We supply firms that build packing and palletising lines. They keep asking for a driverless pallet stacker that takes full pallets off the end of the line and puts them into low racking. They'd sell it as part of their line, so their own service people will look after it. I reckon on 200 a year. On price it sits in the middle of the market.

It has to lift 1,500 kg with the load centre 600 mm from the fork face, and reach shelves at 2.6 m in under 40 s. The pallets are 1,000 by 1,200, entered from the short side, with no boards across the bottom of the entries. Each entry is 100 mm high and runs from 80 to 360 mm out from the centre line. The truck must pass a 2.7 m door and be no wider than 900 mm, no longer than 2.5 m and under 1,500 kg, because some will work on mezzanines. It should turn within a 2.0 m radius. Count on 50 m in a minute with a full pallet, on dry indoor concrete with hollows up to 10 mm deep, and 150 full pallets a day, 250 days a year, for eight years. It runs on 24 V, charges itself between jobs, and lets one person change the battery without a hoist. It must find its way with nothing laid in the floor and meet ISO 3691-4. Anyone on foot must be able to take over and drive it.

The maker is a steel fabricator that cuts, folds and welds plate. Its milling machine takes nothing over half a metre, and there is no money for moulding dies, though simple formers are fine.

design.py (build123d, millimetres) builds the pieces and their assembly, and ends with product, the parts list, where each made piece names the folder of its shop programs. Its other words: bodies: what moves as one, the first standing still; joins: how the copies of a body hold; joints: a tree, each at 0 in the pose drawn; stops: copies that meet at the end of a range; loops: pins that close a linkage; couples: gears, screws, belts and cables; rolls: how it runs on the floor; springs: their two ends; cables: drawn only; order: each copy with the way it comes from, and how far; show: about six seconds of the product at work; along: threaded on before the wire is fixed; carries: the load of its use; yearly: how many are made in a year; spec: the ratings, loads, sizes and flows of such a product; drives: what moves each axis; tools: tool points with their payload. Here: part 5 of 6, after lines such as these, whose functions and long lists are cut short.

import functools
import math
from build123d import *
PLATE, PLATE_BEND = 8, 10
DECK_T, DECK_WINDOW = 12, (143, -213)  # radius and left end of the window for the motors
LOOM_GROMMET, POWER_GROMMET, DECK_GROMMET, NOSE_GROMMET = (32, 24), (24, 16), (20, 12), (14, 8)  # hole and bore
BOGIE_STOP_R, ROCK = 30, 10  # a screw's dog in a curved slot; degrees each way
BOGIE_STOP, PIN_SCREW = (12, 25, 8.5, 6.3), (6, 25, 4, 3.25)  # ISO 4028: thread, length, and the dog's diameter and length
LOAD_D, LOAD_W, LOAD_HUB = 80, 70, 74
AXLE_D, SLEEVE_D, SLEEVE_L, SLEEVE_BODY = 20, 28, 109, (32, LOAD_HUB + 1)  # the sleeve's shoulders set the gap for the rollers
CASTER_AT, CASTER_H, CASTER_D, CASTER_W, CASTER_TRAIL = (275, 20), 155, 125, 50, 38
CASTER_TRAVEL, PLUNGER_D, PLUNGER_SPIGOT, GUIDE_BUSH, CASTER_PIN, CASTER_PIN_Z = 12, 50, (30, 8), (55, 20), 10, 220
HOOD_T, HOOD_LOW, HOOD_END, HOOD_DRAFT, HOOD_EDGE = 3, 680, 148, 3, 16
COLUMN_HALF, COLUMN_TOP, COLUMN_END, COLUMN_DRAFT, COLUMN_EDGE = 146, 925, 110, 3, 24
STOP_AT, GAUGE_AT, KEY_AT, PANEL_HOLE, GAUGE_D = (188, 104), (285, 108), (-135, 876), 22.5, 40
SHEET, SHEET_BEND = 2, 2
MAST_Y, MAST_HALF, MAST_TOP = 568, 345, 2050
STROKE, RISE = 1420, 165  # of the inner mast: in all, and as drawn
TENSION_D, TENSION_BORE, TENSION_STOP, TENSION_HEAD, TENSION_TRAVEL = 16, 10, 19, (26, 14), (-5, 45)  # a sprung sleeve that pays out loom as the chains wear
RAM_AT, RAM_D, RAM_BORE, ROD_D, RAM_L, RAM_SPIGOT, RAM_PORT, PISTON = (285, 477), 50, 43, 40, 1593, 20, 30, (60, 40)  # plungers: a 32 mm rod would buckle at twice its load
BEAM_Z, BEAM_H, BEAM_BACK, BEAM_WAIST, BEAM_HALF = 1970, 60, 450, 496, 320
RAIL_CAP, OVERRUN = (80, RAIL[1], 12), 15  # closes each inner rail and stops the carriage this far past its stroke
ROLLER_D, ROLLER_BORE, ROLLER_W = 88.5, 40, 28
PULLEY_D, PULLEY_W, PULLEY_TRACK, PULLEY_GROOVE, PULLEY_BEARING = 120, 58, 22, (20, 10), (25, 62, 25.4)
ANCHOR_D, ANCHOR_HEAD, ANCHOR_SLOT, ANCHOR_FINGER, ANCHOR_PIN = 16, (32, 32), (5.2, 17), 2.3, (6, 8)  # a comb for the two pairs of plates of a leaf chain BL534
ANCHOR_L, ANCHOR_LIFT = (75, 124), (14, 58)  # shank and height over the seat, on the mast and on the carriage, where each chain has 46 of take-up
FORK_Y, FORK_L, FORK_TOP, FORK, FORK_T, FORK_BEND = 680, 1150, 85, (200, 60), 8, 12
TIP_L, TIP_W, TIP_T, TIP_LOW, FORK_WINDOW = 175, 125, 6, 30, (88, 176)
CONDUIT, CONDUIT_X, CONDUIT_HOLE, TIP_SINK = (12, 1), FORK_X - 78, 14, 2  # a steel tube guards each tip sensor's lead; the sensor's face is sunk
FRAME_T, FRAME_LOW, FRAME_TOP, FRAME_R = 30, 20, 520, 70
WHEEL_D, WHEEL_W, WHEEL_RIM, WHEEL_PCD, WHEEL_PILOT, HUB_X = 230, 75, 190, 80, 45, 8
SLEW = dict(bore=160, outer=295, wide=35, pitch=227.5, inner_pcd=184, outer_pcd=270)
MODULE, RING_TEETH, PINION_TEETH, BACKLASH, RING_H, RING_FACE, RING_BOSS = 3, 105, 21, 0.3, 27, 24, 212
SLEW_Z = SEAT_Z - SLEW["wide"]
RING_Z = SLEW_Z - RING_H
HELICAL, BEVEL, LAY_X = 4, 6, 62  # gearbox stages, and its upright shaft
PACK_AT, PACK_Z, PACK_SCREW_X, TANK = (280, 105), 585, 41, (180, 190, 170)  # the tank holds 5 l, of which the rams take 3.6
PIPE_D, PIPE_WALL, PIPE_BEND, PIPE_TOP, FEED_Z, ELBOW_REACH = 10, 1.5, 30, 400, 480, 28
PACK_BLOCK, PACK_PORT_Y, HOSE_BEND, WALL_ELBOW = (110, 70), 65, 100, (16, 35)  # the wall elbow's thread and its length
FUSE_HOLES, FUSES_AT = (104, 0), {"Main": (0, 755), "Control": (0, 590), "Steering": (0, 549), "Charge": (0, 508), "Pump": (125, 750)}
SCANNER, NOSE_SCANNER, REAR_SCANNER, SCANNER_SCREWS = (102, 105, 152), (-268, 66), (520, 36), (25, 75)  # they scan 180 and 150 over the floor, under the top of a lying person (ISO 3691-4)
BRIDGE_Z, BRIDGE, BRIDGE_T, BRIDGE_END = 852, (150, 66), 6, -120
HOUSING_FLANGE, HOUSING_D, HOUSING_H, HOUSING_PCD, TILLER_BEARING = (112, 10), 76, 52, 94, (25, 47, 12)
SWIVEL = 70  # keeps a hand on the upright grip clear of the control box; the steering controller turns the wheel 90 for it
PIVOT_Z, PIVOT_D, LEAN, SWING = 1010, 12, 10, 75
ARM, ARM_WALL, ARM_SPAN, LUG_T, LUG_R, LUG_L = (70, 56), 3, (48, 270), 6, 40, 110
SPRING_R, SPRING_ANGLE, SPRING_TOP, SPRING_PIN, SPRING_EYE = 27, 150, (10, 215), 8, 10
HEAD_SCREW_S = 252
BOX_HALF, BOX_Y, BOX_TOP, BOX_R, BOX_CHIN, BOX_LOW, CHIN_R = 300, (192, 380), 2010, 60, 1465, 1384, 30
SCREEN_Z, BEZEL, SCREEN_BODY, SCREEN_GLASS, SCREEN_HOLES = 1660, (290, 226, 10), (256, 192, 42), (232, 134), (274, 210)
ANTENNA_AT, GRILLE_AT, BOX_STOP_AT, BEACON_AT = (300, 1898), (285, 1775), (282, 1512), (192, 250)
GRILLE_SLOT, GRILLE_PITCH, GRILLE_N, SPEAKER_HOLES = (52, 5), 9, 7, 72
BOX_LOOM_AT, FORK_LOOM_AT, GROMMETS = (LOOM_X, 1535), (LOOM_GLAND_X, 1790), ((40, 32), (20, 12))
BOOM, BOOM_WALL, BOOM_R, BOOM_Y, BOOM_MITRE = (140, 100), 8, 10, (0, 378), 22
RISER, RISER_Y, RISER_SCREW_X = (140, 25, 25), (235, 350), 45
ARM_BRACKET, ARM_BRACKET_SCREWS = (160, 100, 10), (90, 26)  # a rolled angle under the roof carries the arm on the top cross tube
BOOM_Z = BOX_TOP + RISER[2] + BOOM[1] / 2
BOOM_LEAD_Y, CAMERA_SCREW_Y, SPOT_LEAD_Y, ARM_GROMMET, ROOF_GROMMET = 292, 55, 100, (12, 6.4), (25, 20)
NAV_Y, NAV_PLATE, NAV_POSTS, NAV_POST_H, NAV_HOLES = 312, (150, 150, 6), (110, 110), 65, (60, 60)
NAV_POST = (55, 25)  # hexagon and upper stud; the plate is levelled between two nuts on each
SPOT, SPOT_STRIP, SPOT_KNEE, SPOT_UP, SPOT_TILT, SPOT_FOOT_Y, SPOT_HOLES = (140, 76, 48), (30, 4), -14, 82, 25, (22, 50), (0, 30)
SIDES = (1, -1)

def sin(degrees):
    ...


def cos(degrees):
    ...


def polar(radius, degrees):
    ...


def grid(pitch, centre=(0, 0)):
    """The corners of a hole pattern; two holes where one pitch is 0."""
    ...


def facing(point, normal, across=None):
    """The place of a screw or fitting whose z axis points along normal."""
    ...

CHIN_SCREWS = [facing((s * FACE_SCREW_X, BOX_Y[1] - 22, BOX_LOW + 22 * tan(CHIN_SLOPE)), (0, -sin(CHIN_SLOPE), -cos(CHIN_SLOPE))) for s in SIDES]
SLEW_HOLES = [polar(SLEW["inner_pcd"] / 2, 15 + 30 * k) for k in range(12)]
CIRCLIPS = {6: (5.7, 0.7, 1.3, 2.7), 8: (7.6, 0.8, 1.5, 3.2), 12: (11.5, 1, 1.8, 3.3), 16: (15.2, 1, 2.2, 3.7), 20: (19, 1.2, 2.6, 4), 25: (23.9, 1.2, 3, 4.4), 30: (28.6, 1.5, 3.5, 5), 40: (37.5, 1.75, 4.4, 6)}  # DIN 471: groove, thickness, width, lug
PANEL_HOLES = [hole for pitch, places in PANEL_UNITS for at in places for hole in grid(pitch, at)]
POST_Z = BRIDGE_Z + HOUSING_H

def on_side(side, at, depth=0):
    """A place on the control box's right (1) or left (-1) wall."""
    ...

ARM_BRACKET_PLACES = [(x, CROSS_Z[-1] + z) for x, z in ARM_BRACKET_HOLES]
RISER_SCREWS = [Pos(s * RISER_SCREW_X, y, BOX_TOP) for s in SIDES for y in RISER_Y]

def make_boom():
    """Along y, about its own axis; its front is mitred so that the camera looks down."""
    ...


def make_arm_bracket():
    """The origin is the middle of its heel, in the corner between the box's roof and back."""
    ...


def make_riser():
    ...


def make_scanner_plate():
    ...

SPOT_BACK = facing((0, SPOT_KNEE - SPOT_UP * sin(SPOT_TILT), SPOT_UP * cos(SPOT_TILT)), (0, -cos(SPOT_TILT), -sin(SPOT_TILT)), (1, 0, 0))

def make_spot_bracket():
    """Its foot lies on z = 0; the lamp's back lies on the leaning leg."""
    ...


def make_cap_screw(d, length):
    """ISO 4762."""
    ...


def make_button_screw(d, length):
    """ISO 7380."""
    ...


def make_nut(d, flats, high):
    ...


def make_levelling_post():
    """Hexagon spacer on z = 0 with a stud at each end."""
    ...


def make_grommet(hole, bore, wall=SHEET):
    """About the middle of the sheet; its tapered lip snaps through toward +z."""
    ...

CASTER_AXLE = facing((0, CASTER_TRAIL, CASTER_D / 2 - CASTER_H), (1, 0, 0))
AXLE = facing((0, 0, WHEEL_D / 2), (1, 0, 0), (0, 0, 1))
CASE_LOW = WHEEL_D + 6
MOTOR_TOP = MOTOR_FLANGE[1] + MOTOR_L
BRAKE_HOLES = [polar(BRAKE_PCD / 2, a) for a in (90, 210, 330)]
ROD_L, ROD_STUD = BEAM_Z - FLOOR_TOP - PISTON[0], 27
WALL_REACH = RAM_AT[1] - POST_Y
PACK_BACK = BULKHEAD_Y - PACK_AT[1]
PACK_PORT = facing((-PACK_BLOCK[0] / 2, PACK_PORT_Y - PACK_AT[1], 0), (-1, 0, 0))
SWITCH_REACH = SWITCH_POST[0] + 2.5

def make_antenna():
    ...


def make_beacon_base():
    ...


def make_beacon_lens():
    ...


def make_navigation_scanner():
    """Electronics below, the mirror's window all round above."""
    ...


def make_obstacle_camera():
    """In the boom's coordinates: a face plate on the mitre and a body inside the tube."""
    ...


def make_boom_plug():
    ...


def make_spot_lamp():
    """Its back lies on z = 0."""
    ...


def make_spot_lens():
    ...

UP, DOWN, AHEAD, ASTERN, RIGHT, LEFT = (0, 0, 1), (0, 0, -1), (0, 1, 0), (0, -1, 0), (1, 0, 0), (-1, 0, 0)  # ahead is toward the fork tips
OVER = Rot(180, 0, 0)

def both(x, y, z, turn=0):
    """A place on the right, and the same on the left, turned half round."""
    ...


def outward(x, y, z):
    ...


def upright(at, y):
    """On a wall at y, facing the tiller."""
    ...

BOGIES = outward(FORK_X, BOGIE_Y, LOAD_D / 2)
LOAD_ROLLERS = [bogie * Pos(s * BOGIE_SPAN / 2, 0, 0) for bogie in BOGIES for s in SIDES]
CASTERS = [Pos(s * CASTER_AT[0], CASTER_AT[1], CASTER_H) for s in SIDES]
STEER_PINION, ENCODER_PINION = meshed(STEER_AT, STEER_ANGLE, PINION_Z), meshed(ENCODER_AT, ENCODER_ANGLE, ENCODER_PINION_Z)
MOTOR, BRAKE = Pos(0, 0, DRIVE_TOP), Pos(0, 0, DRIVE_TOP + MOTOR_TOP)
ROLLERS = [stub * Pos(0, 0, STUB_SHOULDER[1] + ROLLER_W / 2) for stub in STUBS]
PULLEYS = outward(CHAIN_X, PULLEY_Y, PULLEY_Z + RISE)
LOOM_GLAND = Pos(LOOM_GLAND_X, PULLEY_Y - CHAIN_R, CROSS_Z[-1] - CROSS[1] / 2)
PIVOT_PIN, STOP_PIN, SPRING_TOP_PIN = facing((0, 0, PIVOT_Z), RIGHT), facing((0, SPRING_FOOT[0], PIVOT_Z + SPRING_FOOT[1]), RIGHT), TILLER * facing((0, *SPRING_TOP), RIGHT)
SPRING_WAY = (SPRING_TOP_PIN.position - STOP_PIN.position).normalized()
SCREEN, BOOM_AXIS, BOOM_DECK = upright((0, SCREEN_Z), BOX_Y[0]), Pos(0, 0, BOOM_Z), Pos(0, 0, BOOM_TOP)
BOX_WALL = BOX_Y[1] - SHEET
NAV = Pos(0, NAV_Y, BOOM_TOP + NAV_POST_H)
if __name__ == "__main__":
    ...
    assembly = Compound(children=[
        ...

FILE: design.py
        on_side(1, ANTENNA_AT) * make_antenna(),  # Antenna-1
        Pos(*BEACON_AT, BOX_TOP) * make_beacon_base(),  # Beacon base-1
        Pos(*BEACON_AT, BOX_TOP) * make_beacon_lens(),  # Beacon lens-1
        *[p * OVER * make_nut(22, 27, 3) for p in (on_side(1, ANTENNA_AT, SHEET), Pos(*BEACON_AT, BOX_TOP - SHEET))],  # Panel nut

        Pos(0, BOX_WALL, BOX_TOP - SHEET) * make_arm_bracket(),  # Arm bracket-1
        *[upright(at, BOX_WALL - ARM_BRACKET[2]) * make_cap_screw(8, 20) for at in ARM_BRACKET_PLACES],  # Arm bracket screw
        *[Pos(0, y, BOX_TOP) * make_riser() for y in RISER_Y],  # Riser
        BOOM_AXIS * make_boom(),  # Sensor arm-1
        *[p * Pos(0, 0, -SHEET - ARM_BRACKET[2]) * OVER * make_cap_screw(6, 45) for p in RISER_SCREWS],  # Riser screw
        BOOM_AXIS * make_obstacle_camera(),  # Obstacle camera-1
        *[p * make_button_screw(5, 20) for p in outward(BOOM[0] / 2, CAMERA_SCREW_Y, BOOM_Z)],  # Camera screw
        facing((0, BOOM_Y[1], BOOM_Z), AHEAD, RIGHT) * make_boom_plug(),  # Arm plug-1
        *[BOOM_DECK * Pos(x, y, 0) * make_levelling_post() for x, y in grid(NAV_POSTS, (0, NAV_Y))],  # Scanner post
        *[NAV * Pos(x, y, 0) * side * make_nut(6, 10, 5.2) for side in (OVER, Pos(0, 0, NAV_PLATE[2])) for x, y in grid(NAV_POSTS)],  # Levelling nut
        NAV * make_scanner_plate(),  # Scanner plate-1
        NAV * Pos(0, 0, NAV_PLATE[2]) * make_navigation_scanner(),  # Navigation scanner-1
        *[NAV * Pos(x, y, 0) * OVER * make_cap_screw(6, 16) for x, y in grid(NAV_HOLES)],  # Scanner plate screw
        *[BOOM_DECK * Pos(0, y, -BOOM_WALL / 2) * OVER * make_grommet(*ARM_GROMMET, BOOM_WALL) for y in (SPOT_LEAD_Y, BOOM_LEAD_Y)],  # Arm grommet
        BOOM_AXIS * Pos(0, BOOM_LEAD_Y, (BOOM_WALL - BOOM[1]) / 2) * make_grommet(*ROOF_GROMMET, BOOM_WALL),  # Arm floor grommet-1
        Pos(0, BOOM_LEAD_Y, BOX_TOP - SHEET / 2) * OVER * make_grommet(*ROOF_GROMMET),  # Roof grommet-1
        BOOM_DECK * make_spot_bracket(),  # Spot bracket-1
        *[BOOM_DECK * Pos(0, y, SPOT_STRIP[1]) * make_cap_screw(6, 12) for y in SPOT_FOOT_Y],  # Spot bracket screw
        BOOM_DECK * SPOT_BACK * make_spot_lamp(),  # Spot lamp-1
        BOOM_DECK * SPOT_BACK * make_spot_lens(),  # Spot lens-1
        *[BOOM_DECK * SPOT_BACK * Pos(x, y, -SPOT_STRIP[1]) * OVER * make_cap_screw(5, 12) for x, y in grid(SPOT_HOLES)],  # Spot screw
    ])


# Pieces

S235, S355, C45, ALLOY, SHEET_STEEL, ALUMINIUM = "mild steel S235", "structural steel S355", "steel C45", "alloy steel 42CrMo4", "steel DC01", "aluminium 5052-H32"
BLACK, ORANGE, ZINC, BLACKENED, PLASTIC = "#17181a paint", "#f07018 paint", "zinc steel", "blackened steel", "black plastic"
PITCH = {3: 0.5, 4: 0.7, 5: 0.8, 6: 1, 8: 1.25, 10: 1.5, 12: 1.75, 16: 2, 20: 2.5}


def made(material, finish, *names, **more):
    return {name: {"folder": name.lower().replace(" ", "_"), "material": material, "finish": finish, **more} for name in names}


def standard(size, *names, finish=ZINC):
    return {name: {"bought": size, "finish": finish} for name in names}


def unit(sold_as, *parts):
    """The parts of a bought unit, each as name, material, finish, grams and its threads."""
    return {name: {"bought": sold_as, "material": material, "finish": finish, "grams": grams, **({"threads": threads} if threads else {})} for name, material, finish, grams, *threads in parts}


def thread(place, d, depth, pitch=None, male=False):
    """A thread from a place, against its z axis."""
    return {"male": male, "d": d, "pitch": pitch or PITCH[d], "from": list(place.position), "to": list((place * Pos(0, 0, -depth)).position)}


def beneath(spots, d, depth):
    return [thread(Pos(x, y, 0) * OVER, d, depth) for x, y in spots]


def circlip(name, d, grams):
    root, thick = CIRCLIPS[d][:2]
    return {name: {"bought": f"shaft circlip DIN 471 {d} x {thick}, groove {root} x {thick + 0.1:g}", "material": "spring steel", "finish": "blackened spring steel", "grams": grams, "flexible": True}}


def dog_screw(name, size, grams):
    d, length, _, dog_length = size
    return unit(f"set screw with dog point ISO 4028 M{d} x {length}, 45H, with locking patch", (name, "steel", BLACKENED, grams, thread(Pos(), d, length - dog_length, male=True)))


def grommet(name, size, wall, grams):
    return {name: {"bought": f"snap-in rubber grommet for a {size[0]} mm hole, bore {size[1]}, {wall} mm panel", "material": "rubber", "finish": "black rubber", "grams": grams}}


def spacer(name, high, grams):
    return unit(f"male-female hexagon standoff M6 x {high} + 10, 10 across flats, steel", (name, "steel", BLACKENED, grams, thread(Pos(), 6, 10, male=True), thread(Pos(0, 0, high), 6, 15)))


BUSHING = thread(Pos(), 22, 13, 1.5, True)
PIECES = {
    **made(S235, BLACK, "Side plate", "Bulkhead", "Rear wall", "Closing bar", "Skirt", "Canopy", "Scanner shelf", "Scanner cradle", "Caster post", "Caster pad", "Tiller bridge", "Ram collar", "Bumper", "Bumper top",
           "Yoke base", "Yoke cheek", "Switch post", "Tiller arm", "Arm lug", "Face cleat", "Spot bracket", "Battery guide", "Plug shelf", "Loom duct", "Loom bracket", "Arm bracket", "Fork conduit", "Chain keeper"),
    **made(S355, BLACK, "Floor", "Deck", "Drive plate", "Leg", "Nose cheek", "Leg nose", "Outer rail", "Mast post", "Cross tube", "Tube cheek", "Anchor sleeve", "Anchor plate", "Inner rail", "Rail rib", "Head beam", "Mast tie", "Pulley cheek", "Roller stub",
           "Fork frame", "Roller bracket", "Anchor bar", "Fork", "Fork stiffener", "Fork nose", "Bogie plate", "Bogie sleeve", "Rail cap", "Caster plunger"),
    **made(S235, ZINC, "Battery stop", "Tee block", "Ram pipe", "Feed pipe", "Tiller housing", "Pulley spacer", "Caster shim", "Drive shim"),
    **made(C45, BLACKENED, "Bogie pin", "Roller axle", "Pulley pin", "Ring gear", "Steering pinion", "Encoder pinion", "Tiller post", "Pivot pin", "Spring pin"),
    **made(ALLOY, BLACKENED, "Chain pulley", "Stop pin"),
    **made(ALLOY, BLACKENED, "Fixed anchor", threads=[thread(Pos(0, 0, -4), ANCHOR_D, ANCHOR_L[0] - 4, male=True)]),
    **made(ALLOY, BLACKENED, "Chain anchor", threads=[thread(Pos(0, 0, -4), ANCHOR_D, ANCHOR_L[1] - 4, male=True)]),
    **made("spring steel", ZINC, "Caster spring", "Loom spring"),
    **made("acetal (POM)", PLASTIC, "Side pad", "Spring spacer", "Loom sleeve"),
    **made(SHEET_STEEL, BLACK, "Lid", "Door", "Box face"),
    **made(SHEET_STEEL, ORANGE, "Box wrap", "Box back"),
    **made(ALUMINIUM, "aluminium", "Controller panel"),
    **made(ALUMINIUM, BLACK, "Scanner plate"),
    **made("aluminium 6061-T6", BLACK, "Sensor arm", "Riser"),
    **made("ABS", "#f07018 plastic", "Cover", "Cover hook"),
    **made("ABS", "#1c1d20 plastic", "Hood", "Hood insert"),
    **made("PA12", PLASTIC, "Hinge cover"),
    **made("PC", "clear", "Mast guard"),
    **made("FR4", "green", "IO board"),

    # Screws in metal go in with a medium-strength thread locker.
    **standard("ISO4762 M3x6", "Board screw"),
    **standard("ISO4762 M4x8", "Tiller sensor screw", "Box unit screw", "Screen screw"),
    **standard("ISO4762 M4x10", "Encoder end screw"),
    **standard("ISO4762 M5x12", "Panel unit screw", "Collector screw"),
    **standard("ISO4762 M5x12", "Spot screw", finish=BLACKENED),
    **standard("ISO4762 M5x16", "Junction screw", "Height encoder screw"),
    **standard("ISO4762 M6x8", "Lid screw", finish=BLACKENED),
    **standard("ISO4762 M6x10", "Box screw"),
    **standard("ISO4762 M6x12", "Track screw"),
    **standard("ISO4762 M6x12", "Spot bracket screw", finish=BLACKENED),
    **standard("ISO4762 M6x16", "Pinion screw", "Encoder screw", "Pallet camera screw", "Nose scanner screw", "Rear scanner screw", "Housing screw", "Scanner plate screw"),
    **standard("ISO4762 M6x20", "Steering motor screw", "Loom bracket screw"),
    **standard("ISO4762 M6x40", "Socket screw"),
    **standard("ISO4762 M6x45", "Riser screw"),
    **standard("ISO4762 M6x70", "Brake screw"),
    **standard("ISO4762 M8x16", "Caster screw", "Panel screw"),
    **standard("ISO4762 M8x20", "Tee screw", "Arm bracket screw", "Motor screw"),
    **standard("ISO4762 M8x20", "Yoke screw", finish=BLACKENED),
    **standard("ISO4762 M8x50", "Battery stop screw"),
    **standard("ISO4762 M10x25", "Pack screw"),
    **standard("ISO4762 M10x30", "Wheel screw", "Drive plate screw"),
    **standard("ISO4762 M10x35", "Bearing screw"),
    **standard("ISO4762 M10x65", "Ring screw"),
    **standard("ISO4762 M12x100", "Anchor plate screw"),
    **standard("ISO7380 M4x8", "Hinge cover screw", finish=BLACKENED),
    **standard("ISO7380 M4x10", "Speaker screw", finish=BLACKENED),
    **standard("ISO7380 M5x8", "Chin screw", finish=BLACKENED),
    **standard("ISO7380 M5x12", "Face screw", finish=BLACKENED),
    **standard("ISO7380 M5x16", "Pad screw"),
    **standard("ISO7380 M5x20", "Camera screw", finish=BLACKENED),
    **standard("ISO7380 M6x8", "Post screw"),
    **standard("ISO7380 M6x10", "Door screw", finish=BLACKENED),
    **standard("ISO7380 M6x12", "Hood screw", "Guard screw", finish=BLACKENED),
    **standard("ISO7380 M6x16", "Head screw", finish=BLACKENED),
    **standard("ISO7380 M8x10", "Stay screw"),
    **standard("ISO7380 M8x12", "Bumper screw"),
    **standard("ISO7380 M8x16", "Cover screw"),
    **standard("ISO2338 8x24", "Drive dowel", finish="steel"),
    **standard("ISO4032 M6", "Levelling nut"),
    **standard("ISO4032 M16", "Anchor nut"),
    **standard("ISO4035 M16", "Anchor lock nut", "Anchor jam nut"),
    **standard("ISO7040 M20", "Rod nut"),
    **standard("GLAND M16", "Loom gland", finish=PLASTIC),
    **standard("CLINCH M4", "Box nut"),
    **standard("CLINCH M5", "Chin nut"),
    **standard("STANDOFF M3x12", "Board standoff"),
    **dog_screw("Bogie stop", BOGIE_STOP, 15),
    **dog_screw("Bogie pin screw", PIN_SCREW, 4),
    **unit("slotted spring pin ISO 8752 12 x 30, heavy duty", ("Swivel pin", "spring steel", BLACKENED, 17)),
    **unit("slotted spring pin ISO 8752 10 x 70, heavy duty", ("Caster pin", "spring steel", BLACKENED, 27)),
    **unit("anchor pin for leaf chain BL534, 5.96 x 40, hardened, grooved for two circlips", ("Chain pin", "hardened steel", BLACKENED, 8.6)),
    "Anchor split pin": {"bought": "opened split pin ISO1234 4 x 25, in 16 mm pin, zinc-plated steel", "material": "mild steel", "finish": ZINC, "grams": 2.9, "set": True},  # goes in straight; its legs are then bent
    **unit("weld stud ISO 13918 PT 5 x 6, steel", ("Cover peg", "steel", BLACK, 1)),
    **unit("wrapped plain bush 50 x 55 x 20, PTFE composite on steel", ("Caster bush", "steel", "steel", 62)),

    **unit("eye bolt M5 x 9, zinc steel", ("Wire eye", "steel", ZINC, 8, thread(Pos(), 5, 9, male=True))),
    **unit("shim washer M5, 20 x 2, steel", ("Pad shim", "steel", ZINC, 4.6)),
    **circlip("Chain circlip", ANCHOR_PIN[0], 0.1),
    **circlip("Spring circlip", SPRING_PIN, 0.2),
    **circlip("Pivot circlip", PIVOT_D, 0.5),
    **circlip("Loom circlip", TENSION_D, 0.7),
    **circlip("Axle circlip", AXLE_D, 1.3),
    **circlip("Post circlip", TILLER_BEARING[0], 1.9),
    **circlip("Pulley circlip", PULLEY_BEARING[0], 1.9),
    **circlip("Roller circlip", ROLLER_BORE, 6),
    "Pulley bore clip": {"bought": "bore circlip DIN 472 62 x 2, groove 65 x 2.15", "material": "spring steel", "finish": "blackened spring steel", "grams": 13, "flexible": True},
    **unit("flanged compression limiter sleeve for M8, 10.4 x 5, steel", ("Cover sleeve", "steel", BLACKENED, 2.6)),
    **unit("flanged compression limiter sleeve for M6, 8.4 x 3, steel", ("Hood sleeve", "steel", BLACKENED, 1.4)),
    **unit("flanged compression limiter sleeve for M6, 8.4 x 4, steel", ("Guard sleeve", "steel", BLACKENED, 1.6)),
    **spacer("Hood post", COLUMN_TOP - HOOD_T - BRIDGE_Z, 46),
    **unit(f"male-male hexagon standoff M6 x {NAV_POST[0]}, studs 10 and {NAV_POST[1]}, steel", ("Scanner post", "steel", BLACKENED, 44, thread(Pos(), 6, 10, male=True), thread(Pos(0, 0, sum(NAV_POST)), 6, NAV_POST[1], male=True))),
    **unit("large or penny washer M6, 30 x 1.5, zinc steel", ("Pinion washer", "steel", ZINC, 8)),
    **unit("large or penny washer M4, 16 x 1.5, zinc steel", ("Encoder washer", "steel", ZINC, 2.2)),
    **unit("parallel key DIN 6885 A 6 x 6 x 22", ("Pinion key", C45, "steel", 5)),
    **unit("parallel key DIN 6885 A 3 x 3 x 10", ("Encoder key", C45, "steel", 0.7)),
    **unit("thin panel nut M22x1.5, hexagon 27, 3 thick, brass", ("Panel nut", "brass", "nickel", 6, thread(Pos(0, 0, 3), 22, 3, 1.5))),
    **unit("thin panel nut M19x1, hexagon 22, 3 thick, brass", ("Lock nut", "brass", "nickel", 3, thread(Pos(0, 0, 3), 19, 3, 1))),
    **unit("bulkhead lock nut ISO 8434-1 L10, M16x1.5, hexagon 22, 6 thick", ("Wall elbow nut", "steel", ZINC, 10, thread(Pos(0, 0, 6), WALL_ELBOW[0], 6, 1.5))),
    **unit("recessed guard collar for a 22 mm switch, 50 x 8", ("Key dish", "PA6", PLASTIC, 8)),
    **unit("gauge fixing nut M39x1.5", ("Gauge nut", "PA6", PLASTIC, 4, thread(Pos(0, 0, 5), GAUGE_D - 1, 5, 1.5))),
    **unit("flanged plain bush 12 x 14 x 7, PTFE composite", ("Pivot bush", "bronze", "bronze", 3)),
    **unit("ribbed tube plug 140 x 100", ("Arm plug", "HDPE", PLASTIC, 46)),
    **grommet("Loom grommet", GROMMETS[0], SHEET, 6),
    **grommet("Fork loom grommet", GROMMETS[1], SHEET, 2),
    **grommet("Wall grommet", LOOM_GROMMET, PLATE, 7),
    **grommet("Power grommet", POWER_GROMMET, PLATE, 5),
    **grommet("Deck grommet", DECK_GROMMET, DECK_T, 5),
    **grommet("Charge grommet", GROMMETS[0], DECK_T, 13),
    **grommet("Nose grommet", NOSE_GROMMET, PLATE, 2),
    **grommet("Roof grommet", ROOF_GROMMET, SHEET, 2),
    **grommet("Arm floor grommet", ROOF_GROMMET, BOOM_WALL, 3),
    **grommet("Arm grommet", ARM_GROMMET, BOOM_WALL, 1.5),

    **unit("ball bearing 6005-2RS, 25 x 47 x 12", ("Tiller bearing inner", "steel", "steel", 30), ("Tiller bearing outer", "steel", "steel", 50)),
    **unit("double row ball bearing 3305-2RS, 25 x 62 x 25.4", ("Pulley bearing inner", "steel", "steel", 120), ("Pulley bearing outer", "steel", "steel", 240)),
    **unit("mast roller bearing 40 x 88.5 x 28, sealed", ("Mast roller inner", "steel", "steel", 260), ("Mast roller", "steel", "steel", 760)),
    **unit("crossed roller bearing RU228, 160 x 295 x 35, sealed", ("Steering bearing outer", "steel", "steel", 6500), ("Steering bearing inner", "steel", "steel", 4900)),
    **unit("load roller 80 x 70, polyurethane, with two 6204 ball bearings, 700 kg", ("Load roller bearings", "steel", "steel", 220), ("Load roller hub", "steel", BLACKENED, 800), ("Load roller tyre", "polyurethane", "#3a2f28 rubber", 180)),
    **unit("swivel castor, top plate 135 x 105, 125 x 50 polyurethane, 450 kg", ("Caster plate", "steel", ZINC, 540), ("Caster fork", "steel", ZINC, 480), ("Caster wheel", "polyurethane", "#3a2f28 rubber", 560)),
    **unit("drive wheel 230 x 75, polyurethane on cast iron, five holes on 80", ("Drive wheel centre", "cast iron", BLACK, 5400), ("Drive wheel tyre", "polyurethane", "#3a2f28 rubber", 1200)),
    **unit("helical and bevel wheel gearbox 24:1, 400 N m, for a fixed motor, with taper rollers and oil",
           ("Gearbox case", "cast iron", "dark grey paint", 18500, *[thread(Pos(*at, RING_Z), 10, 17) for at in SLEW_HOLES]),
           ("Wheel shaft", "steel", "steel", 4200, *[thread(Pos(*polar(WHEEL_PCD / 2, 72 * k), HUB_X + 18), 10, 18) for k in range(5)]),
           ("Lay shaft", "steel", "steel", 1400), ("Input pinion", "steel", "steel", 500)),
    **unit("AC traction motor 24 V 1.5 kW, 2900 rpm, 4.9 N m, with two independent encoders", ("Traction stator", "aluminium", "aluminium", 13000, *[thread(Pos(*at, MOTOR_TOP), 6, 16) for at in BRAKE_HOLES]), ("Traction rotor", "steel", "steel", 5500)),
    **unit("spring-applied brake 24 V 30 W, 16 N m", ("Brake body", "steel", ZINC, 2900), ("Brake disc", "steel", "steel", 300)),
    **unit("planetary gear motor 24 V 400 W, 50:1, 60 rpm, 45 N m, with encoder", ("Steering motor", "aluminium", BLACK, 5500), ("Steering shaft", "steel", "steel", 350, thread(OVER, 6, 18))),
    **unit("absolute multiturn safety encoder 24 V, CANopen Safety, PL d, 10 mm keyed shaft", ("Steering encoder", "aluminium", "aluminium", 330), ("Encoder shaft", "steel", "steel", 80, thread(OVER, 4, 11))),
    **unit(f"single-acting hydraulic cylinder, plunger {ROD_D} x {STROKE}, barrel 50 x 3.5, 200 bar, with burst valve",
           ("Ram barrel", "steel", BLACK, 7400, thread(facing((-RAM_D / 2, 0, RAM_PORT), LEFT), 14, 14, 1.5)), ("Ram rod", "steel, hard chromed", "chrome", 18200, thread(Pos(0, 0, ROD_L + BEAM_H + ROD_STUD), 20, 40, male=True))),
    **unit("hydraulic power pack 24 V 2.2 kW, 160 bar, 6.5 l/min, 5 l tank, with filter and relief, check and proportional lowering valves",
           ("Power pack", "steel", "dark grey paint", 24000, thread(PACK_PORT, 14, 14, 1.5), *[thread(facing((s * PACK_SCREW_X, PACK_BACK, 0), AHEAD), 10, 22) for s in SIDES])),
    **unit("cutting ring union ISO 8434-1 L10, M14x1.5", ("Pipe union", "steel", ZINC, 55, thread(Pos(), 14, 12, 1.5, True))),
    **unit("adjustable cutting ring elbow ISO 8434-1 L10, M14x1.5", ("Pipe elbow", "steel", ZINC, 95, thread(facing((ELBOW_REACH, 0, 0), LEFT), 14, 12, 1.5, True))),
    **unit("cutting ring bulkhead elbow ISO 8434-1 L10, M16x1.5", ("Wall elbow", "steel", ZINC, 130, thread(facing((WALL_REACH, 0, 0), LEFT), *WALL_ELBOW, 1.5, True))),
    **unit("screw plug DIN 906 M10x1", ("Gallery plug", "steel", ZINC, 4, thread(Pos(), 10, 8, 1, True))),
    **unit("gas spring with eyes 8/18, stroke 80, length 245, 600 N", ("Gas spring tube", "steel", "black paint", 98), ("Gas spring rod", "steel", "chrome", 68)),
    **unit("tiller head 24 V, CAN, with throttle, lift keys, horn key and belly button",
           ("Tiller head", "PA6-GF30", PLASTIC, 2000, *[thread(facing((s * ARM[0] / 2, 0, HEAD_SCREW_S), (s, 0, 0)), 6, 18) for s in SIDES]),
           ("Belly button", "PA6", "#c8201c plastic", 90), ("Throttle wing", "PA6", "#8b8e92 plastic", 50)),
    **unit("inductive proximity switch M8, 24 V, 3 mm range", ("Brake switch", "brass", "nickel", 12, thread(Pos(0, 0, SWITCH_REACH), 8, SWITCH_REACH, 1, True))),
    **unit("hollow-shaft magnetic angle sensor 5 V", ("Tiller sensor", "PA6", PLASTIC, 60)),
    **unit("magnet ring 25 x 36 x 14, diametral", ("Magnet ring", "ferrite", "dark grey", 35)),
    **unit("snap-in recessed pull 80 x 44, for 2 mm sheet", ("Door pull", "PA6", PLASTIC, 12)),
    **unit("cam lock 19 mm", ("Lock barrel", "zinc", "chrome", 22, thread(Pos(), 19, SHEET + PLATE, 1, True)), ("Lock cam", "steel", ZINC, 11)),

    **unit("sealed gel traction battery 24 V 210 Ah, tray 624 x 212 x 627 with a pulling bow at each end", ("Battery", "steel", "dark grey paint", 217000)),
    **unit("heavy roller track 40 x 24 x 590, twelve steel rollers of 20, 50 kg each", ("Roller track", "steel", ZINC, 1900)),
    **unit("two-pole battery connector 24 V 350 A, keyed pair", ("Battery socket", "PC", "#c8201c plastic", 340), ("Battery plug", "PC", "#c8201c plastic", 340)),
    **unit("charging current collector 24 V 60 A, two sprung brushes", ("Charge collector", "PA6", PLASTIC, 520)),
    **unit("AC motor controller 24 V 250 A, CANopen, with coil and valve outputs", ("Traction controller", "aluminium", PLASTIC, 1700)),
    **unit("steering servo controller 24 V 60 A, CANopen", ("Steering controller", "aluminium", PLASTIC, 1400)),
    **unit("DC contactor 24 V 400 A, with mirror contact", ("Main contactor", "PA6", PLASTIC, 780)),
    **unit("DC contactor 24 V 200 A", ("Contactor", "PA6", PLASTIC, 480)),
    **unit("fuse holder with 325 A fuse, 48 V", ("Main fuse", "PA6", PLASTIC, 140)),
    **unit("fuse holder with 150 A fuse, 48 V", ("Pump fuse", "PA6", PLASTIC, 140)),
    **unit("fuse holder with 80 A fuse, 48 V", ("Charge fuse", "PA6", PLASTIC, 140)),
    **unit("fuse holder with 50 A fuse, 48 V", ("Steering fuse", "PA6", PLASTIC, 140)),
    **unit("fuse holder with 30 A fuse, 48 V", ("Control fuse", "PA6", PLASTIC, 140)),
    **unit("DC converter 18-36 V to 24 V 480 W, output limited to 20 A, with remote input", ("Converter", "aluminium", "aluminium", 850)),
    **unit("remote safety input and output module 24 V, PL d, safety bus, four encoder inputs, two buffered encoder outputs, three two-channel inputs, four tested 2 A outputs", ("Safety module", "PA6", "#f2c200 plastic", 280)),
    **unit("fused distribution box 24 V 20 A and CAN, eight keyed sockets, a mini blade fuse in each outlet: two of 7.5 A, four of 2 A",
           ("Signal hub", "PA6", PLASTIC, 230), ("Branch fuse", "PA6", "#7a4a26 plastic", 0.5), ("Logic fuse", "PA6", "grey plastic", 0.5)),
    **unit("insulated bus bar 48 V 400 A, six studs", ("Minus bar", "PA6", PLASTIC, 330)),
    **unit("safety laser scanner 24 V 5 W, 275 degrees, switched fields", ("Safety scanner", "aluminium", "#f2c200 paint", 1000, *beneath([(0, y) for y in SCANNER_SCREWS], 6, 12)), ("Scanner window", "PC", PLASTIC, 200)),
    **unit("navigation laser scanner 24 V 30 W, 360 degrees", ("Navigation scanner", "aluminium", "#24262a paint", 2400, *beneath(grid(NAV_HOLES), 6, 12))),
    **unit("3D obstacle camera 24 V 10 W", ("Obstacle camera", "aluminium", BLACK, 950, *[thread(facing((s * BOOM[0] / 2, CAMERA_SCREW_Y, 0), (s, 0, 0)), 5, BOOM_WALL + 16) for s in SIDES])),
    **unit("3D pallet camera 24 V 6 W", ("Pallet camera", "aluminium", BLACK, 260)),
    **unit("photoelectric sensor M18, 24 V", ("Tip sensor", "brass", "nickel", 30, thread(Pos(0, 0, TIP_T - TIP_SINK), 18, TIP_T - TIP_SINK, 1, True))),
    **unit("photoelectric switch M18, 24 V, long barrel", ("Pallet switch", "brass", "nickel", 55, thread(Pos(0, 0, FRAME_T - 1), 18, FRAME_T - 1, 1, True))),
    **unit("absolute draw-wire encoder 3 m, 24 V, CANopen Safety", ("Height encoder", "aluminium", "aluminium", 520)),
    **unit("sensor junction box 24 V, four ports", ("Junction box", "PA6", PLASTIC, 70)),
    **unit("emergency stop button 22 mm, 40 mm head, twist release", ("Stop button", "PA6", "#f2c200 plastic", 14, BUSHING), ("Stop button head", "PA6", "#c8201c plastic", 14)),
    **unit("key switch 22 mm, three positions: off, automatic, manual", ("Key switch", "zinc", "chrome", 40, BUSHING)),
    **unit("contact block with fixing ring 22 mm, two contacts, 24 V 6 A", ("Contact block", "PA6", "grey plastic", 30, thread(Pos(), 22, 14, 1.5))),
    **unit("contact block with fixing ring 22 mm, three contacts, one positively opened, 24 V 6 A", ("Key contact block", "PA6", "grey plastic", 40, thread(Pos(), 22, 14, 1.5))),
    **unit("battery gauge and hour meter 24 V", ("Battery gauge", "PA6", PLASTIC, 60, thread(Pos(), GAUGE_D - 1, 20, 1.5, True))),
    **unit("fanless navigation computer 24 V 35 W, with inertial unit", ("Computer", "aluminium", "aluminium", 1600)),
    **unit("modular safety controller 24 V 8 W, with safety bus and Ethernet", ("Safety controller", "PA6", "#f2c200 plastic", 650)),
    **unit("wireless client 24 V 5 W", ("Wireless client", "aluminium", "dark grey paint", 350)),
    **unit("panel touchscreen 10 inch, 24 V 10 W", ("Touchscreen", "aluminium", "#202226 paint", 1700, *beneath(grid(SCREEN_HOLES), 4, 7)), ("Screen glass", "glass", "#8296b4", 150)),
    **unit("voice speaker 8 ohm 10 W", ("Speaker", "ABS", PLASTIC, 220, *[thread(Pos(x, y, 0), 4, 9) for x, y in grid((SPEAKER_HOLES, SPEAKER_HOLES))])),
    **unit("puck antenna 2.4 and 5 GHz", ("Antenna", "ABS", "#b9bcc0 plastic", 60, BUSHING)),
    **unit("LED beacon 24 V 3 W, amber", ("Beacon base", "ABS", PLASTIC, 70, BUSHING), ("Beacon lens", "PC", "#e8821e plastic", 60)),
    **unit("blue LED spot lamp 24 V 10 W", ("Spot lamp", "aluminium", BLACK, 420, *beneath(grid(SPOT_HOLES), 5, 10)), ("Spot lens", "PC", "#27346e plastic", 40)),
}


def each(name, *numbers):
    """Copies of a piece: the first so many, or those that a range numbers."""
    return [f"{name}-{k}" for n in numbers for k in (range(1, n + 1) if isinstance(n, int) else n)]


def one(*names):
    return [name + "-1" for name in names]


def two(*names):
    return [copy for name in names for copy in each(name, 2)]


def pairs(first, second, how):
    """Joins copy by copy; a single copy is joined to all of the others."""
    count = max(len(first), len(second))
    return [[first[k * len(first) // count], second[k * len(second) // count], how] for k in range(count)]


# Bodies; the keys, locks, buttons and throttle of bought units are drawn at rest

HANDS = ("right", "left")
LOW, HIGH = range(1, 5), range(5, 9)  # stubs of the inner mast and of the carriage
ON_MAST, ON_CARRIAGE = range(1, 3), range(3, 5)  # the chain anchors' nuts and pins
STUB_SET, ANCHOR_SET = ("Roller stub", "Mast roller inner", "Roller circlip", "Pad shim", "Side pad", "Pad screw"), ("Anchor lock nut", "Anchor nut", "Anchor jam nut", "Anchor split pin", "Chain pin")
BODIES = {
    "frame": one("Floor"),
    "drive unit": one("Steering bearing inner", "Ring gear", "Gearbox case") + each("Ring screw", 12),
    "drive wheel": one("Wheel shaft", "Drive wheel centre", "Drive wheel tyre") + each("Wheel screw", 5),
    "lay shaft": one("Lay shaft"),
    "rotor": one("Input pinion", "Traction rotor", "Brake disc"),
    "steering pinion": one("Steering shaft", "Pinion key", "Steering pinion", "Pinion washer", "Pinion screw"),
    "encoder pinion": one("Encoder shaft", "Encoder key", "Encoder pinion", "Encoder washer", "Encoder end screw"),
    "inner mast": one("Head beam", "Mast tie") + two("Inner rail", "Rail rib", "Rail cap", "Chain keeper", "Ram rod", "Rod nut", "Pulley pin", "Pulley bearing inner") + each("Pulley cheek", 4) + each("Pulley spacer", 4) + each("Pulley circlip", 4)
                  + [copy for name in STUB_SET for copy in each(name, LOW)],
    "carriage": one("Fork frame", "Anchor bar", "Pallet switch", "Pallet camera", "Junction box", "Wire eye") + each("Chain circlip", range(5, 9)) + two("Roller bracket", "Chain anchor", "Fork", "Fork nose", "Fork conduit", "Tip sensor", "Pallet camera screw", "Junction screw") + each("Fork stiffener", 4)
                + [copy for name in STUB_SET for copy in each(name, HIGH)] + [copy for name in ANCHOR_SET for copy in each(name, ON_CARRIAGE)],
    "yoke": one("Tiller post", "Swivel pin", "Post circlip", "Magnet ring", "Yoke base", "Hinge cover", "Pivot pin", "Stop pin") + two("Tiller bearing inner", "Yoke cheek", "Switch post", "Brake switch", "Pivot circlip", "Spring circlip", "Spring spacer") + each("Yoke screw", 4)
            + each("Hinge cover screw", 4),
    "tiller": one("Tiller arm", "Spring pin", "Tiller head", "Belly button") + two("Arm lug", "Pivot bush", "Throttle wing", "Head screw") + each("Spring circlip", (3, 4)) + each("Spring spacer", (3, 4)),
    "spring rod": one("Gas spring rod"),
    "spring tube": one("Gas spring tube"),
    "tensioner": one("Loom sleeve", "Loom circlip", "Loom gland"),
    **{f"{hand} pulley": [f"Chain pulley-{k}", f"Pulley bearing outer-{k}", f"Pulley bore clip-{k}"] for k, hand in enumerate(HANDS, 1)},
    **{f"{hand} bogie": [f"Bogie sleeve-{k}"] + [copy for name in ("Bogie plate", "Roller axle", "Load roller bearings") for copy in each(name, (2 * k - 1, 2 * k))]
                         + each("Axle circlip", range(4 * k - 3, 4 * k + 1)) for k, hand in enumerate(HANDS, 1)},
    **{f"{hand} caster slide": [f"Caster {part}-{k}" for part in ("plunger", "pin", "pad", "shim", "plate")] + each("Caster screw", range(4 * k - 3, 4 * k + 1)) for k, hand in enumerate(HANDS, 1)},
    **{f"{hand} caster": [f"Caster fork-{k}"] for k, hand in enumerate(HANDS, 1)},
    **{f"{hand} caster wheel": [f"Caster wheel-{k}"] for k, hand in enumerate(HANDS, 1)},
    **{f"load roller {k}": [f"Load roller hub-{k}", f"Load roller tyre-{k}"] for k in range(1, 5)},
    **{f"mast roller {k}": [f"Mast roller-{k}"] for k in range(1, 9)},
}

WELDS = [
    (one("Floor"), one("Bulkhead", "Rear wall", "Scanner cradle") + two("Side plate", "Leg", "Outer rail", "Mast post", "Battery guide")),
    (two("Side plate") * 2, each("Cover peg", 4)),
    (one("Bulkhead"), one("Deck", "Tiller bridge", "Plug shelf") + two("Side plate", "Leg")),
    (one("Rear wall"), two("Side plate", "Mast post")),
    (one("Skirt"), one("Deck", "Canopy", "Scanner shelf") + two("Side plate")),
    (one("Deck"), two("Caster post")),
    (two("Caster plunger"), two("Caster pad")),
    (two("Leg"), each("Nose cheek", 4)),
    (two("Leg nose"), each("Nose cheek", 4)),
    (two("Closing bar"), two("Side plate")),
    (two("Closing bar"), two("Outer rail")),
    (two("Mast post"), two("Outer rail")),
    (two("Mast post"), two("Ram collar")),
    *[([end], each("Cross tube", 3)) for end in two("Mast post", "Tube cheek")],
    (two("Mast post"), two("Tube cheek")),
    (one("Loom duct"), one("Rear wall", "Cross tube")),
    (["Cross tube-2"], each("Anchor sleeve", 4)),
    (two("Bogie sleeve"), each("Bogie plate", 4)),
    (one("Head beam"), two("Inner rail") + each("Pulley cheek", 4)),
    (one("Mast tie"), two("Inner rail")),
    (two("Inner rail"), two("Rail rib")),
    (two("Inner rail"), two("Rail cap")),
    (two("Chain keeper"), each("Pulley cheek", 4)),
    (two("Inner rail") * 2 + two("Roller bracket") * 2, each("Roller stub", 8)),
    (one("Fork frame"), one("Anchor bar") + two("Roller bracket", "Fork") + each("Fork stiffener", 4)),
    (one("Anchor bar"), two("Roller bracket")),
    (two("Fork"), each("Fork stiffener", 4)),
    (two("Fork"), two("Fork nose")),
    (each("Fork stiffener", (2, 3)), two("Fork conduit")),
    (one("Bumper"), two("Bumper top")),
    (one("Yoke base"), two("Yoke cheek", "Switch post")),
    (one("Tiller arm"), two("Arm lug")),
    (one("Box back", "Box face"), one("Box wrap", "Face cleat")),
]
PRESS_FITS = [  # bearings sit k5 or N7 and are located both ways; spring pins and clinch nuts are drawn as driven in
    (two("Caster post") * 2, each("Caster bush", 4)),
    (two("Caster plunger"), two("Caster pin")),
    (each("Roller stub", 8), each("Mast roller inner", 8)),
    (one("Drive plate"), each("Drive dowel", 3)),
    (two("Chain pulley"), two("Pulley bearing outer")),
    (one("Tiller housing"), two("Tiller bearing outer")),
    (one("Tiller post"), two("Tiller bearing inner") + one("Swivel pin")),
    (two("Arm lug"), two("Pivot bush")),
    (one("Box back"), two("Chin nut") + each("Box nut", 8) + each("Board standoff", 4)),
    (one("Sensor arm"), one("Arm plug")),
]
CLIPPED = [  # the door pulls, and circlips, which are sprung in with pliers
    (two("Door"), two("Door pull")),
    (each("Chain pin", 4), each("Chain circlip", 8)),
    (each("Roller axle", 4), each("Axle circlip", 8)),
    (two("Pulley pin"), each("Pulley circlip", 4)),
    (two("Chain pulley"), two("Pulley bore clip")),
    (each("Roller stub", 8), each("Roller circlip", 8)),
    (one("Tiller post", "Loom sleeve"), one("Post circlip", "Loom circlip")),
    (one("Pivot pin"), two("Pivot circlip")),
    (one("Stop pin", "Spring pin"), each("Spring circlip", 4)),
]
CUTTING_RINGS = [(two("Ram pipe"), two("Pipe union")), (two("Ram pipe"), two("Pipe elbow")), (one("Feed pipe"), ["Pipe union-3", "Wall elbow-1"])]
GLUED = [(one("Touchscreen", "Tiller post"), one("Screen glass", "Magnet ring")), (one("Cover"), each("Cover hook", 4))]
RESTING = [(one("Floor"), two("Ram barrel")), (two("Roller track"), one("Battery")), (one("Bulkhead", "Rear wall"), one("Lid"))]
JOINS = [join for how, listed in (("weld", WELDS), ("press", PRESS_FITS), ("snap", CLIPPED), ("crimp", CUTTING_RINGS), ("glue", GLUED), ("rests", RESTING)) for a, b in listed for join in pairs(a, b, how)]


# Joints


def joint(name, kind, on, place, axis, moves=None, **more):
    return {"name": name, "type": kind, "on": on, "moves": moves or name, "at": list(place.position), "axis": list(axis), **more}


STEERING = 90
TRAVEL = [-RISE, STROKE - RISE]
JOINTS = [
    joint("steering", "hinge", "frame", Pos(0, 0, SLEW_Z + SLEW["wide"] / 2), UP, "drive unit", range=[-STEERING, STEERING]),
    joint("traction", "hinge", "drive unit", AXLE, LEFT, "drive wheel"),
    joint("lay shaft", "hinge", "drive unit", Pos(LAY_X, 0, CASE_LOW), UP),
    joint("rotor", "hinge", "drive unit", MOTOR, UP),
    joint("steering pinion", "hinge", "frame", STEER_PINION, UP),
    joint("encoder pinion", "hinge", "frame", ENCODER_PINION, UP),
    joint("lift", "slide", "frame", Pos(*RAM_AT, RAM_L), UP, "inner mast", range=TRAVEL),
    joint("carriage", "slide", "inner mast", ROLLERS[4], UP, range=[TRAVEL[0], TRAVEL[1] + OVERRUN]),
    joint("tensioner", "slide", "frame", LOOM_GLAND, UP, range=list(TENSION_TRAVEL), holds_by="load"),  # the loom pulls it against its spring
    *[joint(f"{hand} pulley", "hinge", "inner mast", p, RIGHT) for hand, p in zip(HANDS, PULLEYS)],
    *[joint(f"mast roller {k}", "hinge", "inner mast" if k in LOW else "carriage", p, RIGHT) for k, p in enumerate(ROLLERS, 1)],
    *[joint(f"{hand} bogie", "hinge", "frame", p, RIGHT, range=[-ROCK, ROCK]) for hand, p in zip(HANDS, BOGIES)],
    *[joint(f"load roller {k + 1}", "hinge", f"{HANDS[k // 2]} bogie", p, RIGHT) for k, p in enumerate(LOAD_ROLLERS)],
    *[joint(f"{hand} caster slide", "slide", "frame", p, UP, range=[0, CASTER_TRAVEL]) for hand, p in zip(HANDS, both(*CASTER_AT, CASTER_PIN_Z))],
    *[joint(f"{hand} caster", "hinge", f"{hand} caster slide", p, UP) for hand, p in zip(HANDS, CASTERS)],
    *[joint(f"{hand} caster wheel", "hinge", f"{hand} caster", p * CASTER_AXLE, RIGHT) for hand, p in zip(HANDS, CASTERS)],
    joint("tiller swivel", "hinge", "frame", Pos(0, 0, POST_Z), UP, "yoke", range=[-SWIVEL, SWIVEL]),
    joint("tiller", "hinge", "yoke", PIVOT_PIN, RIGHT, range=[0, SWING], holds_by="hand"),  # let go, the gas spring lifts it upright
    joint("spring rod", "hinge", "yoke", STOP_PIN, RIGHT),
    joint("spring tube", "slide", "spring rod", SPRING_TOP_PIN, SPRING_WAY),
]
COUPLES = [
    {"follows": "steering pinion", "drive": "steering", "ratio": -RING_TEETH / PINION_TEETH, "between": one("Steering pinion", "Ring gear")},
    {"follows": "encoder pinion", "drive": "steering", "ratio": -RING_TEETH / PINION_TEETH, "between": one("Encoder pinion", "Ring gear")},
    {"follows": "lay shaft", "drive": "traction", "ratio": BEVEL, "between": one("Lay shaft", "Wheel shaft"), "unit": True},
    {"follows": "rotor", "drive": "lay shaft", "ratio": -HELICAL, "between": one("Input pinion", "Lay shaft"), "unit": True},
    {"follows": "carriage", "drive": "lift", "ratio": 1, "cable": True},  # two leaf chains, drawn as round cables
]


# Order of assembly; chains, hose and cables are laid last and have no steps


def put(copies, way=None, travel=40, **more):
    step = {"put": copies if isinstance(copies, list) else [copies], **more}
    return {**step, "from": list(way), "travel": travel} if way else step


def sided(name, travel, numbers=(1, 2), inward=False):
    """A right and a left copy, each from its own side."""
    return [put(f"{name}-{k}", RIGHT if (n % 2 == 0) != inward else LEFT, travel) for n, k in enumerate(numbers)]


def singly(copies, *way, **more):
    return [put(copy, *way, **more) for copy in copies]


def along(name, places, travel, first=1):
    """Each copy along the z axis of its place."""
    return [put(f"{name}-{k}", (p * Pos(0, 0, 1)).position - p.position, travel) for k, p in enumerate(places, first)]


def group(name, steps, *way, **more):
    return [{"group": name, "steps": steps}, put("@" + name, *way, **more)]


def bogie_steps(k):
    out, back = (RIGHT, LEFT) if k == 1 else (LEFT, RIGHT)
    rollers = (2 * k - 1, 2 * k)
    steps = group(f"{HANDS[k - 1]} rocker", [put(f"Bogie plate-{2 * k}"), put(f"Bogie sleeve-{k}", out, SLEEVE_L), put(f"Bogie plate-{2 * k - 1}", out, 40)])
    steps += [put([f"Load roller {part}-{n}" for part in ("bearings", "hub", "tyre")], DOWN, LOAD_D) for n in rollers] + [put(each("Roller axle", rollers), out, 110)]
    steps += [put(each("Axle circlip", [2 * n - 1 for n in rollers]), out, 10), put(each("Axle circlip", [2 * n for n in rollers]), back, 10)]
    stops = [put(f"Bogie stop-{n}", way, 30) for n, way in zip(rollers, (out, back))]
    return group(f"{HANDS[k - 1]} bogie", steps, UP, 90) + [put(f"Bogie pin-{k}", out, 140), put(each("Bogie pin screw", rollers), UP, 30), *stops]


def stub_steps(numbers):
    steps = sided("Roller stub", 20, numbers)
    steps += [put([f"Mast roller inner-{k}", f"Mast roller-{k}"], RIGHT if k % 2 else LEFT) for k in numbers]
    return steps + [step for name, travel in (("Roller circlip", 10), ("Pad shim", 12), ("Side pad", 12), ("Pad screw", 20)) for step in sided(name, travel, numbers)]


def pulley_steps(k):
    out, back = (RIGHT, LEFT) if k == 1 else (LEFT, RIGHT)
    steps = [put(f"Chain pulley-{k}"), put([f"Pulley bearing inner-{k}", f"Pulley bearing outer-{k}"], out, 50), put(f"Pulley bore clip-{k}", out, 25),
             put(f"Pulley spacer-{2 * k - 1}", out, 25), put(f"Pulley spacer-{2 * k}", back, 25)]
    return group(f"{HANDS[k - 1]} pulley", steps, AHEAD, 130) + [put(f"Pulley pin-{k}", back, 100), put(f"Pulley circlip-{2 * k - 1}", out, 8), put(f"Pulley circlip-{2 * k}", back, 8)]


def anchor_steps(name, numbers):
    steps = []
    for k in numbers:
        steps += group(f"anchor {k}", [put(f"{name}-{2 - k % 2}"), put(f"Chain pin-{k}", RIGHT), *sided("Chain circlip", 8, (2 * k - 1, 2 * k)), put(f"Anchor lock nut-{k}", DOWN, 80)], UP, 70)
    return steps + [put(each("Anchor nut", numbers), DOWN), put(each("Anchor jam nut", numbers), DOWN), *singly(each("Anchor split pin", numbers), RIGHT, 34)]


def caster_steps(k):
    steps = [put(f"Caster bush-{k + 2}", DOWN, 115), put(f"Caster bush-{k}", DOWN, 25), put(f"Caster spring-{k}", DOWN, 190)]
    steps += group(f"{HANDS[k - 1]} plunger", [put(f"Caster pad-{k}"), put(f"Caster plunger-{k}", UP, 15)], DOWN, 125)
    return steps + [put(f"Caster pin-{k}", path=[[-110 * SIDES[k - 1], 0, 0], [0, 0, -CASTER_PIN_Z]]), put(f"Caster shim-{k}", DOWN, 130), put([f"Caster {part}-{k}" for part in ("plate", "fork", "wheel")], DOWN, 130)]


def pinion_steps(place, *names):
    key, pinion, washer, screw = one(*names)
    return [put(key, (place * Pos(1, 0, 0)).position - place.position, 10), put(pinion, DOWN, 30), put(washer, DOWN, 5), put(screw, DOWN, 20)]


def button_steps(k, way):
    return [put([f"Stop button-{k}", f"Stop button head-{k}"], way, 20), put(f"Contact block-{k}", -Vector(way), 20)]


COLUMN_WAY = Vector(cos(COLUMN_DRAFT), 0, sin(COLUMN_DRAFT))
TILLER_WAY = Vector(0, -sin(LEAN), cos(LEAN))
SPOT_WAY = Vector(0, -cos(SPOT_TILT), -sin(SPOT_TILT))

CHASSIS_STEPS = [
    put("Floor-1"), put(two("Leg") + one("Scanner cradle"), DOWN, 60), put("Bulkhead-1", ASTERN), put(two("Outer rail"), UP), put(two("Mast post"), ASTERN, 80), put(two("Ram collar"), path=[[0, 0, 600]]),
    put("Rear wall-1", UP, 60), put(each("Cross tube", 3), ASTERN), put(each("Anchor sleeve", 4), UP, 80),
    *sided("Tube cheek", 60), put("Loom duct-1", AHEAD, 60), put(two("Battery guide"), UP, 30),
    put(two("Closing bar"), AHEAD), *sided("Side plate", 20), *sided("Cover peg", 10, range(1, 5), True), put("Plug shelf-1", UP, 110), put("Deck-1", ASTERN, 450), put("Skirt-1", ASTERN, 320),
    put(one("Canopy", "Scanner shelf"), ASTERN, 80), put(two("Caster post"), DOWN, 340), put("Tiller bridge-1", ASTERN), put(each("Nose cheek", 4), AHEAD, 80), put(two("Leg nose"), AHEAD),
    *bogie_steps(1), *bogie_steps(2),
    *caster_steps(1), *caster_steps(2), put(each("Caster screw", 8), DOWN, 170), *sided("Post screw", 10, range(1, 5)),
    *singly(each("Wall grommet", 3) + two("Power grommet"), AHEAD, 16), *singly(one("Deck grommet", "Charge grommet"), UP, 24), put("Nose grommet-1", ASTERN, 16),
]
BENCH_STEPS = [
    put("Drive plate-1"), put(each("Drive dowel", 3), UP, 20), put(each("Drive shim", 3), UP, 12),
    put(one("Steering bearing outer", "Steering bearing inner"), DOWN), put(each("Bearing screw", 12), DOWN),
    *group("gearbox", [put(one("Gearbox case", "Wheel shaft", "Lay shaft", "Input pinion")), put(one("Drive wheel centre", "Drive wheel tyre"), LEFT, 170), put(each("Wheel screw", 5), LEFT), put("Ring gear-1", UP, 70)], DOWN, 80),
    put(each("Ring screw", 12), UP, 95),
    *group("steering motor", [put(one("Steering motor", "Steering shaft")), *pinion_steps(STEER_PINION, "Pinion key", "Steering pinion", "Pinion washer", "Pinion screw")], UP, 90), *singly(each("Steering motor screw", 4), UP, 260),
    put(one("Steering encoder", "Encoder shaft"), UP, 80), put(two("Encoder screw"), UP, 20), *pinion_steps(ENCODER_PINION, "Encoder key", "Encoder pinion", "Encoder washer", "Encoder end screw"),
]
DRIVE_STEPS = [
    *group("panel", [put("Controller panel-1"), put(one("Traction controller", "Steering controller", "Converter", "Safety module", "Minus bar", *[f"{name} fuse" for name in FUSES_AT]) + two("Main contactor", "Contactor"), ASTERN),
                     put(one("Signal hub") + two("Branch fuse") + each("Logic fuse", 4), ASTERN), put(each("Panel unit screw", len(PANEL_HOLES)), ASTERN, 15)], ASTERN, 600),
    put(each("Panel screw", 4), ASTERN, 500),
    *group("drive", BENCH_STEPS, DOWN, 600), put(each("Drive plate screw", 6), DOWN, 340), put("Charge collector-1", DOWN, 110), put(two("Collector screw"), ASTERN, 15),
    *group("motor", [put(one("Traction stator", "Traction rotor"))], path=[[0, 0, 80], [0, -450, 0]]), put(each("Motor screw", 6), path=[[0, 0, 280], [0, -400, 0]]),
    put(one("Brake body", "Brake disc"), UP), put(each("Brake screw", 3), UP, 75),
]
CARRIAGE_STEPS = [
    put("Fork frame-1"), put("Anchor bar-1", ASTERN), put(two("Roller bracket"), ASTERN, 130),
    *[step for k in (1, 2) for step in group(f"{HANDS[k - 1]} fork", [put(f"Fork-{k}"), put(each("Fork stiffener", (2 * k - 1, 2 * k)), DOWN, 50), put(f"Fork conduit-{k}", ASTERN, FORK_L), put(f"Fork nose-{k}", DOWN), put(f"Tip sensor-{k}", ASTERN, 15)], AHEAD)],
    *stub_steps(HIGH), *anchor_steps("Chain anchor", ON_CARRIAGE),
    put(one("Pallet camera", "Pallet switch"), ASTERN), put(two("Pallet camera screw"), ASTERN, 20), put("Junction box-1", UP), put(two("Junction screw"), UP, 20), put("Wire eye-1", DOWN, 12),
]
MAST_STEPS = [
    *group("mast head", [put("Head beam-1"), put(each("Pulley cheek", 4), AHEAD, 50), put(two("Chain keeper"), UP, 20)]),  # welded and reamed in line before the rails close its ends
    put(two("Inner rail"), AHEAD), put("Mast tie-1", ASTERN), *sided("Rail rib", 40), put(two("Rail cap"), UP, 20),
    *stub_steps(LOW), *pulley_steps(1), *pulley_steps(2),
    *group("carriage", CARRIAGE_STEPS, DOWN, 750),
]
LIFT_STEPS = [
    *[put([f"Ram barrel-{k}", f"Ram rod-{k}"], UP, MAST_TOP) for k in (1, 2)], *sided("Pipe elbow", 20, inward=True),
    *group("tee", [put("Tee block-1"), put("Gallery plug-1", RIGHT, 10), put(each("Pipe union", 3), UP, 15), put("Feed pipe-1", UP, 20), put("Wall elbow-1", UP, 20)], AHEAD),
    put(two("Tee screw"), ASTERN, 100), put("Wall elbow nut-1", ASTERN), put(two("Ram pipe"), UP, 20),
    *group("power pack", [put("Power pack-1"), put("Pipe elbow-3", LEFT, 20)], ASTERN, 15), put(two("Pack screw"), AHEAD, 30),
    put("Height encoder-1", UP), put(two("Height encoder screw"), UP, 20), put(["Safety scanner-2", "Scanner window-2"], AHEAD, 130), put(two("Rear scanner screw"), DOWN, 25),
    *group("mast", MAST_STEPS, UP, MAST_TOP), put(two("Rod nut"), UP, 25),
    *group("anchor plate", [put("Anchor plate-1"), *anchor_steps("Fixed anchor", ON_MAST)], AHEAD, 260), put(each("Anchor plate screw", 4), UP, 105),
    *group("loom bracket", [put("Loom sleeve-1"), put("Loom gland-1", DOWN, 10), put("Loom spring-1", UP, 110), put("Loom bracket-1", UP, 30), put("Loom circlip-1", UP, 10)], path=[[0, 0, -15], [0, 260, 0]]),
    put(two("Loom bracket screw"), DOWN, 25),
]
POST_STEPS = [
    put("Tiller housing-1"), put(one("Tiller bearing inner", "Tiller bearing outer"), DOWN, 15), put(["Tiller bearing inner-2", "Tiller bearing outer-2"], UP, 30),
    *group("post", [put("Tiller post-1"), put("Swivel pin-1", ASTERN, 20)], UP, 100), put("Post circlip-1", DOWN, 35), put("Magnet ring-1", DOWN, 25),
]
ARM_STEPS = [
    put("Sensor arm-1"), put(two("Arm grommet"), UP, 16), put("Arm floor grommet-1", DOWN, 16),
    put("Obstacle camera-1", ASTERN, 130), *sided("Camera screw", 25), put("Arm plug-1", AHEAD, 10), put(each("Scanner post", 4), UP, 12), put(each("Levelling nut", 4), UP, 25),
    *group("navigation scanner", [put("Scanner plate-1"), put("Navigation scanner-1", UP), put(each("Scanner plate screw", 4), DOWN, 20)], UP), put(each("Levelling nut", range(5, 9)), UP, 20),
    put("Spot bracket-1", UP), put(two("Spot bracket screw"), UP, 15), put(one("Spot lamp", "Spot lens"), SPOT_WAY), put(two("Spot screw"), -SPOT_WAY, 12),
]
BOX_STEPS = [
    put("Box back-1"), put(each("Box nut", 8) + each("Board standoff", 4), AHEAD, 15), *along("Chin nut", [p * OVER for p in CHIN_SCREWS], 5), put("Box wrap-1", UP, 650),
    *singly(one("Loom grommet", "Fork loom grommet"), AHEAD, 8), put("Roof grommet-1", UP, 8), put(two("Riser"), UP), *group("sensor arm", ARM_STEPS, UP), put("Arm bracket-1", DOWN), put(each("Riser screw", 4), DOWN, 50),
    put("Speaker-1", LEFT), put(each("Speaker screw", 4), RIGHT, 12), put("Antenna-1", RIGHT, 15), put("Panel nut-1", LEFT, 15), put(one("Beacon base", "Beacon lens"), UP, 15), put("Panel nut-2", DOWN, 15),
    *button_steps(2, RIGHT), *button_steps(3, LEFT),
    put(one("Computer", "Safety controller", "Wireless client", "IO board"), ASTERN, 200), put(each("Box unit screw", 8) + each("Board screw", 4), ASTERN, 10),
]
FACE_STEPS = [put("Box face-1"), put("Face cleat-1", AHEAD), put(one("Touchscreen", "Screen glass"), ASTERN, 50), put(each("Screen screw", 4), AHEAD, 10)]
HOOD_STEPS = [put("Hood-1"), *button_steps(1, UP), put("Key dish-1", COLUMN_WAY, 10), put("Key switch-1", COLUMN_WAY, 25), put("Key contact block-1", -COLUMN_WAY, 20), put("Battery gauge-1", UP, 45), put("Gauge nut-1", DOWN)]
TILLER_STEPS = [
    put("Tiller arm-1"), *sided("Arm lug", 20), *sided("Pivot bush", 10), put(one("Gas spring tube", "Gas spring rod"), -SPRING_WAY, 260), put(each("Spring spacer", (3, 4)), TILLER_WAY, 70),
    put("Spring pin-1", RIGHT, 90), *sided("Spring circlip", 8, (3, 4)), put(one("Tiller head", "Belly button") + two("Throttle wing"), TILLER_WAY), *sided("Head screw", 20),
]
